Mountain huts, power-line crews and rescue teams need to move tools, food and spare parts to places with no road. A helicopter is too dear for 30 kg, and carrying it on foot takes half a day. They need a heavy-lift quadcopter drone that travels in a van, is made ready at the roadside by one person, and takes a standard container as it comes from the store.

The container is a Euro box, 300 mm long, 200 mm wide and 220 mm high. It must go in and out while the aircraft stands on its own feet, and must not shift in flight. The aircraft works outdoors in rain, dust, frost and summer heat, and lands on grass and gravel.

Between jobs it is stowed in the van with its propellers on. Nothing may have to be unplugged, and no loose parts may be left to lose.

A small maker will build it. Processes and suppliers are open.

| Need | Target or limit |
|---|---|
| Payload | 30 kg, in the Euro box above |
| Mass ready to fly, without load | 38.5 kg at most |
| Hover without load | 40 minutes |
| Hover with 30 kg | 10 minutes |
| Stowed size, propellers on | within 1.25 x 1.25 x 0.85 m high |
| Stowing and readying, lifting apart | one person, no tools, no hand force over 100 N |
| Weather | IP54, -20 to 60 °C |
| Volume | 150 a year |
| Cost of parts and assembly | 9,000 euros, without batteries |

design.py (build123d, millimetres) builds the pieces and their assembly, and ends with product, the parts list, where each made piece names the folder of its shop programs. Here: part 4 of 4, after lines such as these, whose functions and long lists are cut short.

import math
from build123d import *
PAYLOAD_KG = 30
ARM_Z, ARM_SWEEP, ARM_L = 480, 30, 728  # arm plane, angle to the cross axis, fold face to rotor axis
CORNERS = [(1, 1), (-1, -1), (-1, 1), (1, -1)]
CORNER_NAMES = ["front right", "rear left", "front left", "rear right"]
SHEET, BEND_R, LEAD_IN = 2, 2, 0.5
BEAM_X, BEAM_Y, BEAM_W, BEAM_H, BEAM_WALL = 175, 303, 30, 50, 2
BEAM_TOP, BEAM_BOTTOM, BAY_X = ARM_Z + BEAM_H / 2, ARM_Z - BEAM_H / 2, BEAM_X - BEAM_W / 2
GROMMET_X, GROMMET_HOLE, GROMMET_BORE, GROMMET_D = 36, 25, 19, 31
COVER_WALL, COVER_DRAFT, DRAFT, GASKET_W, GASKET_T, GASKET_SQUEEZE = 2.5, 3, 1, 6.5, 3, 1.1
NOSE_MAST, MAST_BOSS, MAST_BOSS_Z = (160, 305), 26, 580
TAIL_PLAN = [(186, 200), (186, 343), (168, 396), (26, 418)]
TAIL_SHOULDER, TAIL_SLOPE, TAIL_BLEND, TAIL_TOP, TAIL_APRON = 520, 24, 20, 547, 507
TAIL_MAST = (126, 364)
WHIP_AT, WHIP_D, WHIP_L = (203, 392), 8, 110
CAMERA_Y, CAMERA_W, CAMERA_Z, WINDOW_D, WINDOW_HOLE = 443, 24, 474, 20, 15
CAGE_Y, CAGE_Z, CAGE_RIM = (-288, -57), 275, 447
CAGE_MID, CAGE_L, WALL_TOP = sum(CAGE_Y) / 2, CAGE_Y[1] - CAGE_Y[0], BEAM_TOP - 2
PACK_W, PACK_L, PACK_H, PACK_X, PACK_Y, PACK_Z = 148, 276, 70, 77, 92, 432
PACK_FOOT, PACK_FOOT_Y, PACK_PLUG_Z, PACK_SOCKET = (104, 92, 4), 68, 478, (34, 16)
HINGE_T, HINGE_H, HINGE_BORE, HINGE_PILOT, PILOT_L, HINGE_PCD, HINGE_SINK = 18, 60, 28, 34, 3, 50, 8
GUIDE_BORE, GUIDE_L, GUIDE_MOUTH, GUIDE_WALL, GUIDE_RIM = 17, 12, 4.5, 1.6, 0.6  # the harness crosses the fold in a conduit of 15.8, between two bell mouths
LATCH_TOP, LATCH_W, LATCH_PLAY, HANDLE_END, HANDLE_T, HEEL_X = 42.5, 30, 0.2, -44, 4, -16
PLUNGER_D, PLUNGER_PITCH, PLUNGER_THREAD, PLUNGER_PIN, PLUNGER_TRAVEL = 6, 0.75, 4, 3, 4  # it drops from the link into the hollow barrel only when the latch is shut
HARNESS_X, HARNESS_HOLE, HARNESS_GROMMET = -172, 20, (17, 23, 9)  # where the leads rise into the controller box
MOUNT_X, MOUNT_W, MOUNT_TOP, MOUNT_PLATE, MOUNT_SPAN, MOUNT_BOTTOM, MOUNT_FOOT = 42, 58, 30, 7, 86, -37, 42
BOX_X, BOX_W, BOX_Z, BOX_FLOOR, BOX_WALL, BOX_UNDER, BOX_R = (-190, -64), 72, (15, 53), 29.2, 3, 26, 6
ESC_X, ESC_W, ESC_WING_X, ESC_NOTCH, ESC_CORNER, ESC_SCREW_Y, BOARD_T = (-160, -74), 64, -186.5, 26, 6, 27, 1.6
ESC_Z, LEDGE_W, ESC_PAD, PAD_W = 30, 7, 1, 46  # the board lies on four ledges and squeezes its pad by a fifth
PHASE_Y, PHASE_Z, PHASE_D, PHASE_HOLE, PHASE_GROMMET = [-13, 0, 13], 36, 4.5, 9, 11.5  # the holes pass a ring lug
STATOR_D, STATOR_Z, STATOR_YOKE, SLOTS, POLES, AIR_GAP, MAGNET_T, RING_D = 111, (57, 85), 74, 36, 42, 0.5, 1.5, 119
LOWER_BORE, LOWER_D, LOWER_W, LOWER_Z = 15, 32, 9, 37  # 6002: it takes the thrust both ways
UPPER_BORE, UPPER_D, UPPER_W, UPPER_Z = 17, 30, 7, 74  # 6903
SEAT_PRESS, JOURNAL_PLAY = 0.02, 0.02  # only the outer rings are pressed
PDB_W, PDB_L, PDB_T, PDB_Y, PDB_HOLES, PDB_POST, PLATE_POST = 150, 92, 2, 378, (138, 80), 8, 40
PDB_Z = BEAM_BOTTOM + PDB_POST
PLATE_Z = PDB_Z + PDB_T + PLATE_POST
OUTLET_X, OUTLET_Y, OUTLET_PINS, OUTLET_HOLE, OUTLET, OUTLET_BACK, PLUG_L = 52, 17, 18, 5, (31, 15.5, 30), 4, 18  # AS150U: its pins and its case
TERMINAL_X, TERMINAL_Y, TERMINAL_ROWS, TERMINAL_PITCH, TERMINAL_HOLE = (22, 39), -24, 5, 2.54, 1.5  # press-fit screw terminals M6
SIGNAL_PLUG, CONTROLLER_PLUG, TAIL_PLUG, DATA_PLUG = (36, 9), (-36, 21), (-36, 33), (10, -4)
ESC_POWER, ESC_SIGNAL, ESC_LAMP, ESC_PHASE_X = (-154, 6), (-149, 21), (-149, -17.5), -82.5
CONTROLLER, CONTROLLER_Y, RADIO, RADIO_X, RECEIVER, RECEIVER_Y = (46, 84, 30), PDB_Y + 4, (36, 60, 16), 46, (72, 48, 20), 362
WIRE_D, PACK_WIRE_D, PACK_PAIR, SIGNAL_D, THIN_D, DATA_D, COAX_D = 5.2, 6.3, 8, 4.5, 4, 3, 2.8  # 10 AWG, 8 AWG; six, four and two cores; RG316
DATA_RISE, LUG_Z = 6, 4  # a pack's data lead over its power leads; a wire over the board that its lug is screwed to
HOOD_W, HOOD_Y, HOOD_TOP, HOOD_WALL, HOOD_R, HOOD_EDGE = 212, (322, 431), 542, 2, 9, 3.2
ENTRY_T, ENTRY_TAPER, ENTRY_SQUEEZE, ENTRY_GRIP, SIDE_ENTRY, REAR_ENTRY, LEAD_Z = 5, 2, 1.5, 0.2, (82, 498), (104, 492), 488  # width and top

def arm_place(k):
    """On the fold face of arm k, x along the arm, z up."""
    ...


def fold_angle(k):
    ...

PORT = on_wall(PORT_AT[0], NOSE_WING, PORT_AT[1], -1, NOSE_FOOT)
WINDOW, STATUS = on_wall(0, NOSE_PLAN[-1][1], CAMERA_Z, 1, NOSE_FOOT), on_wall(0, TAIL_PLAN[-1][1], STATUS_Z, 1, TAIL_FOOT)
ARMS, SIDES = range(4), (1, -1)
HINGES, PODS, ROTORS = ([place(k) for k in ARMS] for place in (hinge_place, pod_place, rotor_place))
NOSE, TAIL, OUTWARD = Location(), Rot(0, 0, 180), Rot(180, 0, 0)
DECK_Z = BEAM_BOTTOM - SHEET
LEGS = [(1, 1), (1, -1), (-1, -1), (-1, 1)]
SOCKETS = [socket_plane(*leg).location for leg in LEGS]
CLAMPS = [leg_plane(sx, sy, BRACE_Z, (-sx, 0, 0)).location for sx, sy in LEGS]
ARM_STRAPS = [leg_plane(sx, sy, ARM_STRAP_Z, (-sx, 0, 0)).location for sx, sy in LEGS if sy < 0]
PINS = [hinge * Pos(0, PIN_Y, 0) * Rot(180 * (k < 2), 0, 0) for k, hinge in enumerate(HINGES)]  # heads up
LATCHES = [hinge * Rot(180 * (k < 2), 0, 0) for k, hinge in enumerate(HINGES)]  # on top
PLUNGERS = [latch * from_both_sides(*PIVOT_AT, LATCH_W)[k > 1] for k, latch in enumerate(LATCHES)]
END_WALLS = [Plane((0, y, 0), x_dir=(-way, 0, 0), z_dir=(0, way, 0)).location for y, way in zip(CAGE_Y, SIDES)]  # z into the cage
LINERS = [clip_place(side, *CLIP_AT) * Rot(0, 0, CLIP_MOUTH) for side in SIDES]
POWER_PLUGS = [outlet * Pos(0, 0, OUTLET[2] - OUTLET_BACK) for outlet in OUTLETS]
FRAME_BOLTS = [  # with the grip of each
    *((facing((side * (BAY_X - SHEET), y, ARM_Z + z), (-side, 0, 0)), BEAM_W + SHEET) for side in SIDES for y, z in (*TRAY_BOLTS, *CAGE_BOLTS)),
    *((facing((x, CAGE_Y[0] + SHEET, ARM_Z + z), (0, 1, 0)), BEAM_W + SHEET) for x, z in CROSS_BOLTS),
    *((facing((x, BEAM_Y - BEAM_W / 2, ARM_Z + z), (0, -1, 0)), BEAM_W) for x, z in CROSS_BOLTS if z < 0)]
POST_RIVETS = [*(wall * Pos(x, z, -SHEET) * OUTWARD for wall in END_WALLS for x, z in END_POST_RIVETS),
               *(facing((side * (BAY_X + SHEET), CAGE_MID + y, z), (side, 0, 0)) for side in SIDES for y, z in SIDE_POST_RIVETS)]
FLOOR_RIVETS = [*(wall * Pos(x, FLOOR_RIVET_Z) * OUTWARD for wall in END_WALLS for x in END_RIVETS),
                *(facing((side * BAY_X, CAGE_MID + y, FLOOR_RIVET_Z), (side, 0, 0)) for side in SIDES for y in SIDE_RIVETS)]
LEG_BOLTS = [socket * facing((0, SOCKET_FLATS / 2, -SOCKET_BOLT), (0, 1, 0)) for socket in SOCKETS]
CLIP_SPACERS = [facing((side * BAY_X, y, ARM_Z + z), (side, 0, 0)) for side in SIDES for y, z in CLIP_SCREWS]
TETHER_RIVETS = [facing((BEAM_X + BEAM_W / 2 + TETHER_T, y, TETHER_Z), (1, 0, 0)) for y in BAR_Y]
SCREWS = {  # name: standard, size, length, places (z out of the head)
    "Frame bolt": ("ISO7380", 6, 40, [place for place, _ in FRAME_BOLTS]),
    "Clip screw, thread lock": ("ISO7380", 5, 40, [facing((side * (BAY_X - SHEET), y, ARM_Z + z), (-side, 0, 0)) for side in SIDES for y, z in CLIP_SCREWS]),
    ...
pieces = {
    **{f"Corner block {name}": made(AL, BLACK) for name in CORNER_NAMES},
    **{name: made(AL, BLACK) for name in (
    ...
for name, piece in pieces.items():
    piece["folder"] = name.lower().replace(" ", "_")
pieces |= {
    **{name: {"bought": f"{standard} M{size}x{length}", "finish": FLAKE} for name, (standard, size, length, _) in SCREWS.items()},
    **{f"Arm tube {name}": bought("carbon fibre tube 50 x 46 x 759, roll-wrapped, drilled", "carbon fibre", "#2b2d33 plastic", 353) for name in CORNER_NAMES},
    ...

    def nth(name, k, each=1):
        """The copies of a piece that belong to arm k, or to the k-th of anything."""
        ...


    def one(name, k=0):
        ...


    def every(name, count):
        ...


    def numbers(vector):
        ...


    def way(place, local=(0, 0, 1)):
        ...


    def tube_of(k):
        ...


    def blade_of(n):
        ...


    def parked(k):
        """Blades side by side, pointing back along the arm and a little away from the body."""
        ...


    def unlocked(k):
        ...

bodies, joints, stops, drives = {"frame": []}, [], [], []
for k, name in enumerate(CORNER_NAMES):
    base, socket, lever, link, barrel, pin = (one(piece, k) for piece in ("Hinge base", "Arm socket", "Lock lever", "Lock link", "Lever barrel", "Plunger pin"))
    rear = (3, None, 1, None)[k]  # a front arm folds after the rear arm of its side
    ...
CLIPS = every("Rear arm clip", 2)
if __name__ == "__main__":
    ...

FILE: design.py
    BLOCKS, SEALS = [f"Corner block {name}-1" for name in CORNER_NAMES], [*every("Side seal", 2), "Rear seal-1"]
    joins = [
        *([block, beam, "glue"] for block, (sx, sy) in zip(BLOCKS, CORNERS) for beam in (one("Side beam", sx < 0), one("Cross beam", sy < 0))),  # bonded as well as bolted
        *([one("Clip liner", n), clip, "glue"] for n, clip in enumerate(CLIPS)),
        *([grommet, "Cross beam-1", "snap"] for grommet in every("Grommet", 4)),
        *([one("Phase grommet", n), one("Controller box", n // 3), "snap"] for n in range(12)),
        *([one("Deck rivet", n), one("Cross beam", n // 4), "stake"] for n in range(8)),  # blind rivets and rivet nuts are set by pulling
        *([one("Cage rivet", n), one("Cage end wall", n // 4) if n < 8 else one("Cage side wall", n // 4 - 2), "stake"] for n in range(len(POST_RIVETS))),
        *([one("Cage rivet", len(POST_RIVETS) + n), "Cage floor-1", "stake"] for n in range(len(FLOOR_RIVETS))),
        *([one("Blade bush", n), blade_of(n), "press"] for n in range(8)),
        *([one("Rivet nut", n), one("Side beam", n % 2), "stake"] for n in range(4)),
        *([one("Tether rivet", n), "Side beam-1", "stake"] for n in range(2)),
        *([one("Arm strap", n), one("Skid", n), "clamp"] for n in range(2)),  # wound tight and buckled
        *([one("Stop pin", n), one("Hinge base", 2 * n), "press"] for n in range(2)),
        ["Port cap-1", "Nose cover-1", "snap"],
        *([one("Cover insert", n), ("Nose cover-1", "Tail cover-1", "Avionics hood-1")[n // 4], "press"] for n in range(12)),  # melted in
        *([one("Battery plug", n), one("Battery pack", n), "press"] for n in range(2)),  # plugs are held by their contacts and come out by hand
        *([one("Power socket", n), "Distribution board-1", "solder"] for n in ARMS),
        *([one("Power plug", n), one("Power socket", n), "press"] for n in ARMS),
        *([first, second, "glue"] for first, second in (  # by adhesive tape, and the window by silicone
            ("Nose gasket-1", "Nose deck-1"), ("Camera window-1", "Nose cover-1"), ("Status lamp-1", "Tail cover-1"),
            ("Flight controller-1", "Controller plate-1"), ("Radio-1", "Controller plate-1"), ("Satellite receiver-1", "Tail deck-1"), ("Battery pad-1", "Battery bar-1"),
            ("Load pad-1", "Battery bar-2"), ("Hood gasket-1", "Nose deck-1"), ("Hood vent-1", "Avionics hood-1"), *((seal, "Hood gasket-1") for seal in SEALS)))]
    for n, (sx, sy) in enumerate(LEGS):
        skid = one("Skid", sx < 0)
        joins += [[one("Foot sleeve", n), skid, "press"], [one("Leg dowel", n), one("Leg socket", n), "press"],  # the sleeve is stretched on
                  [one("Brace clamp", n), skid, "clamp"], [one("Brace clamp", n), one("Brace", sy < 0), "clamp"]]
    for k in ARMS:
        joins += [[tube_of(k), one("Arm socket", k), "glue"], [one("Motor mount", k), tube_of(k), "clamp"],
                  [one("Motor rotor", k), one("Motor bell", k), "glue"], [one("Motor stator", k), one("Motor base", k), "glue"],  # retaining compound
                  [one("Upper bearing inner ring", k), one("Motor shaft", k), "glue"],  # likewise, once the shaft has found its place
                  [one("Lamp lens", k), one("Motor mount", k), "glue"],  # sealant
                  [one("Harness grommet", k), one("Controller box", k), "glue"],  # and stopped round its leads with putty that stays soft
                  [one("Lamp board", k), one("Tube insert", 2 * k + 1), "glue"],  # heat-conducting adhesive
                  *([one(name, k), one("Controller box", k), "glue"] for name in ("Thermal pad", "Lid seal")),  # self-adhesive
                  *([copy, one(name, k), "glue"] for copy, name in zip(nth("Cable guide", k, 2), ("Hinge base", "Arm socket"))),
                  *([copy, one("Arm socket", k), "glue"] for copy in nth("Drag washer", k, 2)),
                  [one("Lever barrel", k), one("Hinge base", k), "press"], [one("Link pin", k), one("Lock link", k), "press"],
                  *([copy, tube_of(k), "glue"] for copy in nth("Tube insert", k, 2)),
                  *([copy, tube_of(k), "clamp"] for copy in nth("Box strap", k, 2)),
                  *([copy, one("Arm socket", k), "press"] for copy in nth("Hinge bush", k, 2)),
                  *([one(name, k), one("Motor base", k), "press"] for name in ("Bearing outer ring", "Upper bearing outer ring"))]

    # ---- Cables
    def course(corners, radius):
        """Points and headings along a line whose corners are rounded."""
        corners = [Vector(corner) for corner in corners]
        ways = [(b - a).normalized() for a, b in zip(corners, corners[1:])]
        stations = [(corners[0], ways[0])]
        for corner, before, after in zip(corners[1:], ways, ways[1:]):
            half = math.radians(before.get_angle(after)) / 2
            run, cut = radius * math.tan(half), radius / math.cos(half) - radius
            stations += [(corner - before * run, before), (corner + (after - before).normalized() * cut, (before + after).normalized()), (corner + after * run, after)]
        return [*stations, (corners[-1], ways[-1])]

    def on(body, stations, place=Location()):
        return [[body, numbers((place * Pos(point)).position), way(place, tuple(heading))] for point, heading in stations]

    def lead(d, colour, corners, body="frame", place=Location()):
        return {"d": d, "finish": f"{colour} rubber", "through": on(body, course(corners, BEND * d), place)}

    def service_coil(y, z):
        """Four slack turns in the tube, which pay out as the arm folds."""
        def point(t):
            r = COIL_R * math.sin(math.pi * t)
            return Vector(COIL_X[0] + t * (COIL_X[1] - COIL_X[0]), y + r * math.cos(8 * math.pi * t), z + r * math.sin(8 * math.pi * t))
        return [(point(n / 16), (point(n / 16 + 0.001) - point(n / 16)).normalized()) for n in range(17)]

    def harness(k, d, colour, across):
        """A power wire (across is 1 or -1) or the signal lead (0) from the distribution board to the controller of arm k."""
        (sx, sy), arm = CORNERS[k], arm_place(k)
        y, z = across * (WIRE_D + 0.1) / 2, (-1.7 if across else 2.7)
        lift, nest = 7 if sy > 0 else -1, 5 * (not across)
        if across:
            start = (POWER_PLUGS[k] * Pos(across * OUTLET_PINS / 2, 0, PLUG_L)).position
            corners = [start, (sx * RISER_X, start.Y, start.Z), (sx * RISER_X, start.Y, OVER_Z - lift)]
        else:
            plug, lane = (sx * SIGNAL_PLUG[0], PDB_Y - sy * SIGNAL_PLUG[1]), PDB_Y - sy * OUTLET_Y
            corners = [(*plug, PLUG_Z), (*plug, LEAD_Z), (sx * PDB_W / 2, lane, LEAD_Z), (sx * RISER_X, lane, LEAD_Z), (sx * RISER_X, lane, OVER_Z - lift - 5)]
        if sy > 0:
            turn = (arm * Pos(nest - 73, y, z + lift)).position
            corners += [(turn.X, turn.Y, corners[-1][2]), turn, (arm * Pos(-46, y, z + lift)).position]
        else:
            turn = (arm * Pos(-64, y, z + lift)).position
            corners += [(sx * BEAM_X + y, BEAM_Y + 11 - nest, corners[-1][2]), (sx * BEAM_X + y, BEAM_Y + 11 - nest, turn.Z), turn]
        corners += [(arm * Pos(x, y, z)).position for x in (-HINGE_T - 4, -GUIDE_L / 2)]
        end = [(HARNESS_X + 8, y, LUG_AT + 1), (ESC_POWER[0], across * ESC_POWER[1], LUG_AT + 1)] if across else [(HARNESS_X + 1, 0, 43), (ESC_POWER[0], 9, 44), (*ESC_SIGNAL, 38)]
        body = f"{CORNER_NAMES[k]} arm"
        return {"d": d, "finish": f"{colour} rubber", "through": [
            *on("frame", course(corners, BEND * d)), *on(body, [((GUIDE_L / 2, y, z), ALONG), *service_coil(y, z)], arm),
            *on(body, course([(HARNESS_X - 70, y, z), (HARNESS_X - 20 + 2 * nest, y, z), *end], BEND * d), PODS[k])]}

    def down_the_beam(sx, end):
        """From a front cable well through the side beam, up the rear well and over the cross beam to the tail deck."""
        x = sx * BEAM_X
        return [(x, BEAM_Y, ARM_Z + 7), (x, -BEAM_Y, ARM_Z + 7), (sx * (BEAM_X - 3), -BEAM_Y, 530), (sx * 125, -BEAM_Y - 5, 515), (sx * 100, -RECEIVER_Y + 20, 512),
                (sx * 85, -RECEIVER_Y, BEAM_BOTTOM + 9), end]

    def from_pack(sx, dx, dz):
        """From a pack's plug through the cross beam and the hood's rear seal."""
        x, z, entry = sx * (PACK_X + dx), PACK_PLUG_Z + dz, sx * (GROMMET_X + dx)
        return [(x, PACK_Y + PACK_L / 2 + 16, z), (x, 258, z), (entry, 282, ARM_Z + dz), (entry, HOOD_Y[0] + 14, ARM_Z + dz)]

    DOWNWARD, ALONG, BACK = (0, 0, -1), (1, 0, 0), (-1, 0, 0)
    BEND, COIL_R, COIL_X, RISER_X = 3.2, 15, (130, 450), 127
    PLUG_Z, OVER_Z, MODULE_Z, LUG_AT = PDB_Z + PDB_T + 5, 530, PLATE_Z + SHEET, ESC_Z + BOARD_T + LUG_Z
    RADIO_FRONT, RADIO_BACK, CONTROLLER_BACK, THIN_Y = PDB_Y + RADIO[1] / 2, PDB_Y - RADIO[1] / 2, CONTROLLER_Y - CONTROLLER[1] / 2, PDB_Y + TAIL_PLUG[1]
    # 51.8 V rail: two 14S packs in parallel, by 8 AWG to the distribution board's M6 terminals. Loaded hover draws 170 A, which one pack alone bears; the peak is 420 A.
    #   A pack switches on only beside one of the same voltage. In flight it warns and does not cut; its data line reports current, cells and heat to the flight controller.
    #   Four speed controllers: an AS150U plug and two 10 AWG wires each, and three 12 AWG phases to the stator. No brakes and no encoders.
    #   With 30 kg in the cage a rear one draws 46 A (188 N, 1930 rpm, 10 N m) and a front one 37 A. Each allows 105 A for three seconds (120 A in the phases, 2530 rpm).
    #   All power wires end in ring lugs on screw terminals: an arm's harness is threaded from the nose, lugs first, and motor, controller and arm come off without soldering.
    #   Between the cable guides it lies in a corrugated conduit that slides in the tube. Conduit, lugs and small plugs are not drawn
    # 12 V rails: two fused step-down converters on the distribution board, 1 A each. One feeds the flight controller alone. The other feeds its second input and,
    #   through a resettable fuse each, radio with camera, and satellite receiver with status lamp.
    # 12 V and 3.3 V on each speed controller, 0.3 A: gate drivers, processor, and the tip lamp by a two-core lead.
    # Throttle: one CAN line runs out and back through each arm in turn and on to the satellite receiver, with 120 ohms at both ends; a PWM core to each controller backs it up.
    #   Each signal lead's ground core has 10 ohms on the distribution board, which keeps the motor's return current out of it.
    # Lost link: the flight controller keeps flying, holds its place, returns home and lands. A controller that loses both CAN and PWM stops its motor after half a second.
    # Stop: else only the remote's motor stop, which takes both sticks, cuts the drives in flight; on the ground each pack's button cuts its output.
    cables = [
        *(harness(k, *wire) for k in ARMS for wire in ((WIRE_D, "red", -1), (WIRE_D, "black", 1), (SIGNAL_D, "black", 0))),
        *(lead(PHASE_D, "black", [(ESC_PHASE_X, y, PHASE_Z), *([(BOX_X[1] + 0.5, y, PHASE_Z)] if y else []), (-47.5, 0.6 * y, PHASE_Z), (-47.5, 0.6 * y, STATOR_Z[0] - 4)], f"{name} arm", pod)
          for name, pod in zip(CORNER_NAMES, PODS) for y in PHASE_Y),
        *(lead(2.5, "black", [(*ESC_LAMP, 38), (ESC_POWER[0], -9, 44), (HARNESS_X + 1, -6, 43), (HARNESS_X - 1, -6, 0), (MOUNT_X - BOARD_T - 4, 0, 0)], f"{name} arm", pod)
          for name, pod in zip(CORNER_NAMES, PODS)),
        *(lead(PACK_WIRE_D, colour, [*from_pack(sx, side * PACK_PAIR / 2, 0), (sx * x, PDB_Y + TERMINAL_Y, PLUG_Z + LUG_Z + 2)])
          for sx in SIDES for colour, side, x in zip(("black", "red"), (-1, 1), TERMINAL_X)),
        *(lead(DATA_D, "black", [*from_pack(sx, 0, DATA_RISE), *((sx * DATA_PLUG[0], PDB_Y + DATA_PLUG[1], z) for z in (LEAD_Z, PLUG_Z))]) for sx in SIDES),
        lead(3, "black", [(CONTROLLER_PLUG[0], PDB_Y + CONTROLLER_PLUG[1], PLUG_Z), (CONTROLLER_PLUG[0], PDB_Y + CONTROLLER_PLUG[1], MODULE_Z + 14),
                          (CONTROLLER_PLUG[0], CONTROLLER_BACK - 11, MODULE_Z + 14), (-10, CONTROLLER_BACK - 11, MODULE_Z + 14), (-10, CONTROLLER_BACK, MODULE_Z + 14)]),
        lead(3, "black", [(10, CONTROLLER_BACK, MODULE_Z + 14), (10, CONTROLLER_BACK - 11, MODULE_Z + 14), (RADIO_X, CONTROLLER_BACK - 11, MODULE_Z + 7), (RADIO_X, RADIO_BACK, MODULE_Z + 7)]),
        lead(THIN_D, "black", [(0, CAMERA_Y, CAMERA_Z + CAMERA_W / 2), (0, CAMERA_Y, 500), (30, HOOD_Y[1] + 2, 500), (122, HOOD_Y[1] + 2, LEAD_Z), (122, THIN_Y, LEAD_Z), (87, THIN_Y, LEAD_Z),
                               (87, RADIO_FRONT + 13, MODULE_Z + 8), (RADIO_X, RADIO_FRONT + 13, MODULE_Z + 6), (RADIO_X, RADIO_FRONT, MODULE_Z + 6)]),
        *(lead(COAX_D, "black", [(RADIO_X + 10 * sx, RADIO_BACK, MODULE_Z + 4), *((x, RADIO_BACK - 14, MODULE_Z + 4) for x in (RADIO_X + 10 * sx, sx * 88)), (sx * 88, PDB_Y, MODULE_Z + 4),
                                 (sx * 88, PDB_Y, LEAD_Z), (sx * 151, PDB_Y, LEAD_Z), (sx * 163, WHIP_AT[1] - 12, 470), (sx * 190, WHIP_AT[1] - 12, 470), (sx * WHIP_AT[0], WHIP_AT[1], DECK_Z + 11)]) for sx in SIDES),
        lead(THIN_D, "black", [(TAIL_PLUG[0], THIN_Y, PLUG_Z), (TAIL_PLUG[0], THIN_Y, LEAD_Z), (-136, THIN_Y, LEAD_Z), (-150, PDB_Y + 7, 525),
                               (-BEAM_X, BEAM_Y, 535), *down_the_beam(-1, (-RECEIVER[1] / 2, -RECEIVER_Y, BEAM_BOTTOM + 9))]),
        # What is fixed in a cover has a plug and a loop of slack, so that the cover lifts 150 before it is unplugged
        lead(COAX_D, "black", [(*NOSE_MAST, MAST_BOSS_Z - 14), (*NOSE_MAST, 556), (40, BEAM_Y + 8, 556), (40, BEAM_Y - 13, 556), (150, BEAM_Y - 13, 553), (BEAM_X, BEAM_Y, 525),
                               *down_the_beam(1, (RECEIVER[1] / 2, -RECEIVER_Y, BEAM_BOTTOM + 9))]),
        lead(COAX_D, "black", [(*TAIL_MAST, TAIL_TOP - 14), (*TAIL_MAST, 495), (-40, RECEIVER_Y + 16, 495), (-40, RECEIVER_Y - 10, 495), (70, RECEIVER_Y - 10, 490),
                               (70, RECEIVER_Y + 20, BEAM_BOTTOM + 9), (RECEIVER[1] / 2, RECEIVER_Y + 20, BEAM_BOTTOM + 9)], place=TAIL),
        lead(2, "black", [(0, TAIL_PLAN[-1][1] - COVER_WALL - 6, ARM_Z + 3), *((x, RECEIVER_Y + y, ARM_Z + 3) for x, y in ((0, 30), (-80, 20), (-80, 5), (0, 5))),
                          (0, RECEIVER_Y + 5, BEAM_BOTTOM + RECEIVER[2])], place=TAIL)]

    # ---- Order of assembly
    def put(names, toward=(0, 0, 1), travel=60, place=Location(), **more):
        return {"put": [names] if isinstance(names, str) else names, "from": way(place, toward), "travel": travel, **more}

    def group(name, steps, *coming):
        """Built aside, then brought in."""
        return [{"group": name, "steps": steps}, put(f"@{name}", *coming)]

    def along_z(name, places, picks=None, travel=25, sign=1):
        """Small parts that go in along their own axes; those that are parallel share a step."""
        steps = {}
        for n in picks or range(len(places)):
            steps.setdefault(tuple(way(places[n], (0, 0, sign))), []).append(one(name, n))
        return [put(names, toward, travel) for toward, names in steps.items()]

    def screw_in(name, k=None):
        _, _, length, places = SCREWS[name]
        each = len(places) // 4
        return along_z(name, places, None if k is None else range(each * k, each * k + each), length + 2)

    def end_steps(n):
        """A cross beam with its two corner blocks."""
        return [{"put": [one("Cross beam", n)]}, put(BLOCKS[n], ALONG, 55, (NOSE, TAIL)[n]), put(BLOCKS[n + 2], BACK, 55, (NOSE, TAIL)[n])]

    def skid_steps(n):
        steps = [{"put": [one("Skid", n)]}, {"put": nth("Foot sleeve", n, 2), "along": one("Skid", n)}]
        for leg in (2 * n, 2 * n + 1):
            steps += [put(one("Brace clamp", leg), travel=250, place=CLAMPS[leg]), *([put(one("Arm strap", n), travel=120, place=ARM_STRAPS[n])] if LEGS[leg][1] < 0 else []),
                      put(one("Leg socket", leg), travel=40, place=SOCKETS[leg]), put(one("Leg dowel", leg), travel=15),
                      *screw_in("Leg bolt", leg), put(one("Leg nut", leg), DOWNWARD, 15, LEG_BOLTS[leg])]
        return steps

    def motor_steps(k):
        """The shaft is screwed into the bell first, so that the bearings guide the magnets over the stator."""
        lower, upper = ([one(f"{name} {ring} ring", k) for ring in ("outer", "inner")] for name in ("Bearing", "Upper bearing"))
        bell = [{"put": [one("Motor bell", k)]}, put(one("Motor rotor", k), DOWNWARD), put(one("Motor shaft", k), DOWNWARD), *screw_in("Bell screw, thread lock", k)]
        return [{"put": [one("Motor base", k)]}, put(upper, DOWNWARD), put(lower, DOWNWARD), put(one("Circlip", k), DOWNWARD),
                put(one("Motor stator", k)), *screw_in("Stator screw, thread lock", k), *group(f"bell {k + 1}", bell),
                put(one("Shaft washer", k), DOWNWARD), *screw_in("Shaft screw, thread lock", k)]

    def both_ends(name, k, place, travel=20):
        return [put(copy, (0, 0, side), travel, place) for copy, side in zip(nth(name, k, 2), SIDES)]

    def arm_steps(k):
        pod = PODS[k]
        root, tip = nth("Tube insert", k, 2)
        socket = [{"put": [one("Arm socket", k)]}, *both_ends("Hinge bush", k, PINS[k]), *both_ends("Drag washer", k, PINS[k]), put(one("Cable guide", 2 * k + 1), BACK, 20, pod)]
        box = [{"put": [one("Controller box", k)]}, *(put(grommet, ALONG, 10, pod) for grommet in nth("Phase grommet", k, 3)), put(one("Thermal pad", k), travel=25),
               put(one("Speed controller board", k), travel=25), *screw_in("Board screw, thread lock", k), put(one("Lid seal", k), travel=10)]
        return [{"put": [tube_of(k)]}, put(root, BACK, 85, pod), put(tip, ALONG, 85, pod), *group(f"socket {k + 1}", socket, BACK, 80, pod), *screw_in("Socket screw, thread lock", k),
                put(one("Motor mount", k), ALONG, 90, pod), *screw_in("Mount screw, thread lock", k), *screw_in("Pinch screw, thread lock", k),
                *group(f"box {k + 1}", box), put(nth("Box strap", k, 2), DOWNWARD), *screw_in("Strap screw, thread lock", k), put(one("Harness grommet", k), travel=35),
                put(one("Lamp board", k), ALONG, 20, pod), put(one("Lamp lens", k), ALONG, 20, pod), *screw_in("Lens screw", k),
                *group(f"motor {k + 1}", motor_steps(k)), *screw_in("Motor screw, thread lock", k)]

    def blade_steps(n):
        return [{"put": [blade_of(n)]}, put(one("Blade bush", n), travel=15)]

    def base_steps(k):
        stop = [put(one("Stop pin", k // 2), travel=HINGE_H + 5, place=LATCHES[k])] if CORNERS[k][1] > 0 else []
        return [{"put": [one("Hinge base", k)]}, *stop, put(one("Cable guide", 2 * k), ALONG, 20, HINGES[k]),
                put(one("Lock lever", k), travel=20, place=LATCHES[k]), put(one("Lever barrel", k), (0, -1, 0), 25, HINGES[k])]

    def fit_arm(k):
        place = HINGES[k]
        return [*group(f"arm {k + 1}", arm_steps(k), ALONG, 40, place),
                put(one("Hinge pin", k), travel=80, place=PINS[k]), put(one("Hinge nut", k), DOWNWARD, 15, PINS[k]),
                put(one("Lock link", k), travel=20, place=LATCHES[k]), put(one("Link pin", k), (0, -1, 0), LATCH_W + 2, place),
                put([one("Plunger body", k), one("Plunger pin", k)], travel=15, place=PLUNGERS[k]), *screw_in("Lock screw, thread lock", k)]

    cage = [{"put": ["Cage floor-1"]}, *along_z("Cage end wall", END_WALLS, sign=-1), put("Cage side wall-1", ALONG), put("Cage side wall-2", BACK),
            *(put(one("Cage post", n), (sx, sy, 0), 20) for n, (sx, sy) in enumerate(LEGS)), *along_z("Cage rivet", [*POST_RIVETS, *FLOOR_RIVETS], travel=12),
            put([*every("Cage rail", 4), *every("Side rail", 4)], travel=220), *screw_in("Rail screw"), *screw_in("Side rail screw")]
    gear = [*skid_steps(0), put(every("Brace", 2), BACK, 40), *group("left skid", skid_steps(1), BACK, 40), *screw_in("Clamp screw, thread lock")]
    board = [{"put": ["Distribution board-1"]}, put(every("Power socket", 4), travel=15)]
    nose = [{"put": ["Nose cover-1"]}, put(nth("Cover insert", 0, 4), DOWNWARD, 12), put(every("Nose standoff", 4), DOWNWARD, 10),
            put("Port cap-1", travel=10, place=PORT), put("Camera window-1", DOWNWARD, 10, WINDOW), put("Satellite antenna-1", travel=20), put("Antenna nut-1", DOWNWARD, 15)]
    tail = [{"put": ["Tail cover-1"]}, put(nth("Cover insert", 1, 4), DOWNWARD, 12), put([*every("Shoulder standoff", 2), *every("Tail standoff", 2)], DOWNWARD, 10),
            put("Status lamp-1", (0, 1, 0), 10), put("Satellite antenna-2", travel=20), put("Antenna nut-2", DOWNWARD, 15)]
    bolts = [place for place, _ in FRAME_BOLTS]
    order = [
        *end_steps(0), put(nth("Grommet", 0, 2), (0, 1, 0), 10), put(nth("Grommet", 1, 2), (0, -1, 0), 10), put(every("Side beam", 2), (0, -1, 0), 55),
        *group("rear end", end_steps(1), (0, -1, 0), 55), put(every("Rivet nut", 4), travel=15), put(["Nose deck-1", "Tail deck-1"], DOWNWARD), put(every("Deck rivet", 8), DOWNWARD, 12),
        put(every("Deck stay", 2)), *screw_in("Stay screw, thread lock"), *screw_in("Stay bolt, thread lock"),
        *along_z("Clip spacer", CLIP_SPACERS, travel=35), *group("cage", cage, DOWNWARD), put("Battery tray-1", DOWNWARD), *screw_in("Frame bolt"), *along_z("Frame nut", bolts, travel=15, sign=-1),
        *(step for n, clip in enumerate(CLIPS) for step in group(f"clip {n + 1}", [{"put": [clip]}, put(one("Clip liner", n), travel=12, place=LINERS[n])], (SIDES[n % 2], 0, 0), 20)),
        *screw_in("Clip screw, thread lock"), *group("landing gear", gear, DOWNWARD), *screw_in("Leg screw, thread lock"),
        *(step for k in ARMS for step in group(f"base {k + 1}", base_steps(k), ALONG, 20, HINGES[k])), *screw_in("Hinge screw, thread lock"), *(step for k in ARMS for step in fit_arm(k)),
        put([*every("Board standoff", 4), "Camera-1", "Satellite receiver-1"]), *screw_in("Deck screw, thread lock"), *group("board", board), put(every("Plate standoff", 4), travel=10),
        *along_z("Power plug", POWER_PLUGS), put("Controller plate-1"), *screw_in("Plate screw, thread lock"), put(["Flight controller-1", "Radio-1"]),
        put(every("Controller lid", 4), travel=10), *screw_in("Lid screw, thread lock"),  # once the harnesses are in
        put("Hood gasket-1", travel=90), put(SEALS), *group("hood", [{"put": ["Avionics hood-1"]}, put(nth("Cover insert", 2, 4), DOWNWARD, 12), put("Hood vent-1", travel=10)], (0, 0, 1), 90),
        *screw_in("Hood screw, thread lock"),
        put(every("Radio antenna", 2), DOWNWARD, 15), put(every("Whip nut", 2), travel=12), put("Nose gasket-1", travel=10),
        *group("nose", nose, (0, 0, 1), 100), *group("tail", tail, (0, 0, 1), 100), put(every("Cover screw, thread lock", 8), DOWNWARD, 25),
        put(every("Propeller hub", 4), travel=20), put(every("Pivot sleeve", 8), travel=20), put(every("Friction washer", 8), travel=20), put(every("Slip washer", 8), travel=20),
        *(step for n in range(8) for step in group(f"blade {n + 1}", blade_steps(n), (0, 0, 1), 40)), put(every("Hub plate", 4), travel=20),
        *screw_in("Hub screw, thread lock"), *screw_in("Blade screw, thread lock"),
        put(every("Battery pack", 2), travel=100), put(every("Battery plug", 2), (0, 1, 0), 12),
        *(step for n, pad in enumerate(("Battery pad-1", "Load pad-1")) for step in group(f"bar {n + 1}", [{"put": [one("Battery bar", n)]}, put(pad, DOWNWARD, 15)])),
        put(every("Bar tether", 2), travel=40), *along_z("Tether rivet", TETHER_RIVETS, travel=12), put(every("Thumb screw", 4), travel=25)]

    # One side is folded after the other: so it stands on a slope of 18 degrees, but on only 9 with both rear arms folded first.
    spin = {f"{name} rotor": 1440 if k < 2 else -1440 for k, name in enumerate(CORNER_NAMES)}
    stow = {joint: angle + spin.get(joint, 0) for k in ARMS for joint, angle in parked(k).items()}
    show = [{"light": True, "seconds": 0.2}, {"move": spin, "seconds": 2.4, "steady": True}, {"move": stow, "seconds": 1},
            {"move": {f"{name} plunger": PLUNGER_TRAVEL for name in CORNER_NAMES}, "seconds": 0.25},
            {"move": {joint: value for k in ARMS for joint, value in unlocked(k).items()}, "seconds": 0.5},
            *({"move": {f"{CORNER_NAMES[k]} fold": fold_angle(k)}, "seconds": 0.6} for k in (3, 0, 1, 2))]

    product = {
        "name": "heavy-lift quadcopter drone",
        "yearly": 150,
        "pieces": pieces,
        "bodies": bodies,
        "joins": joins,
        "joints": joints,
        "stops": stops,
        "drives": drives,
        "tools": [{"on": "Cage floor-1", "at": [0, CAGE_MID, CAGE_Z + SHEET], "payload_kg": PAYLOAD_KG}],
        "balances": True,
        "carries": [{"on": ["Cage floor-1"], "newtons": 10 * PAYLOAD_KG}],
        "cables": cables,
        "order": order,
        "show": show,
        "tolerances": {"Motor base": {"features": [{"at": [(d - SEAT_PRESS) / 2, 0, z + 3], "size": "JS6"} for d, z in ((LOWER_D, LOWER_Z), (UPPER_D, UPPER_Z))]},
                       "Motor shaft": {"features": [{"at": [(d - JOURNAL_PLAY) / 2, 0, z + 3], "size": "js6"} for d, z in ((LOWER_BORE, LOWER_Z), (UPPER_BORE, UPPER_Z))]}},
        # Power and time are those without load. The covers only shed rain: the IP number rests on the sealed hood and controller boxes, and on the sealed units outside them
        "spec": {"grams": 38500, "volts": 51.8, "watts": 3600, "run_hours": 0.67, "ip": 54, "celsius": [-20, 60], "use": "outdoor", "rpm": 2530,
                 "loads": [{"on": "Propeller hub-1", "newtons": 370, "way": [0, 0, 1]}]},  # peak thrust, 338 N, and a tenth for gusts
    }
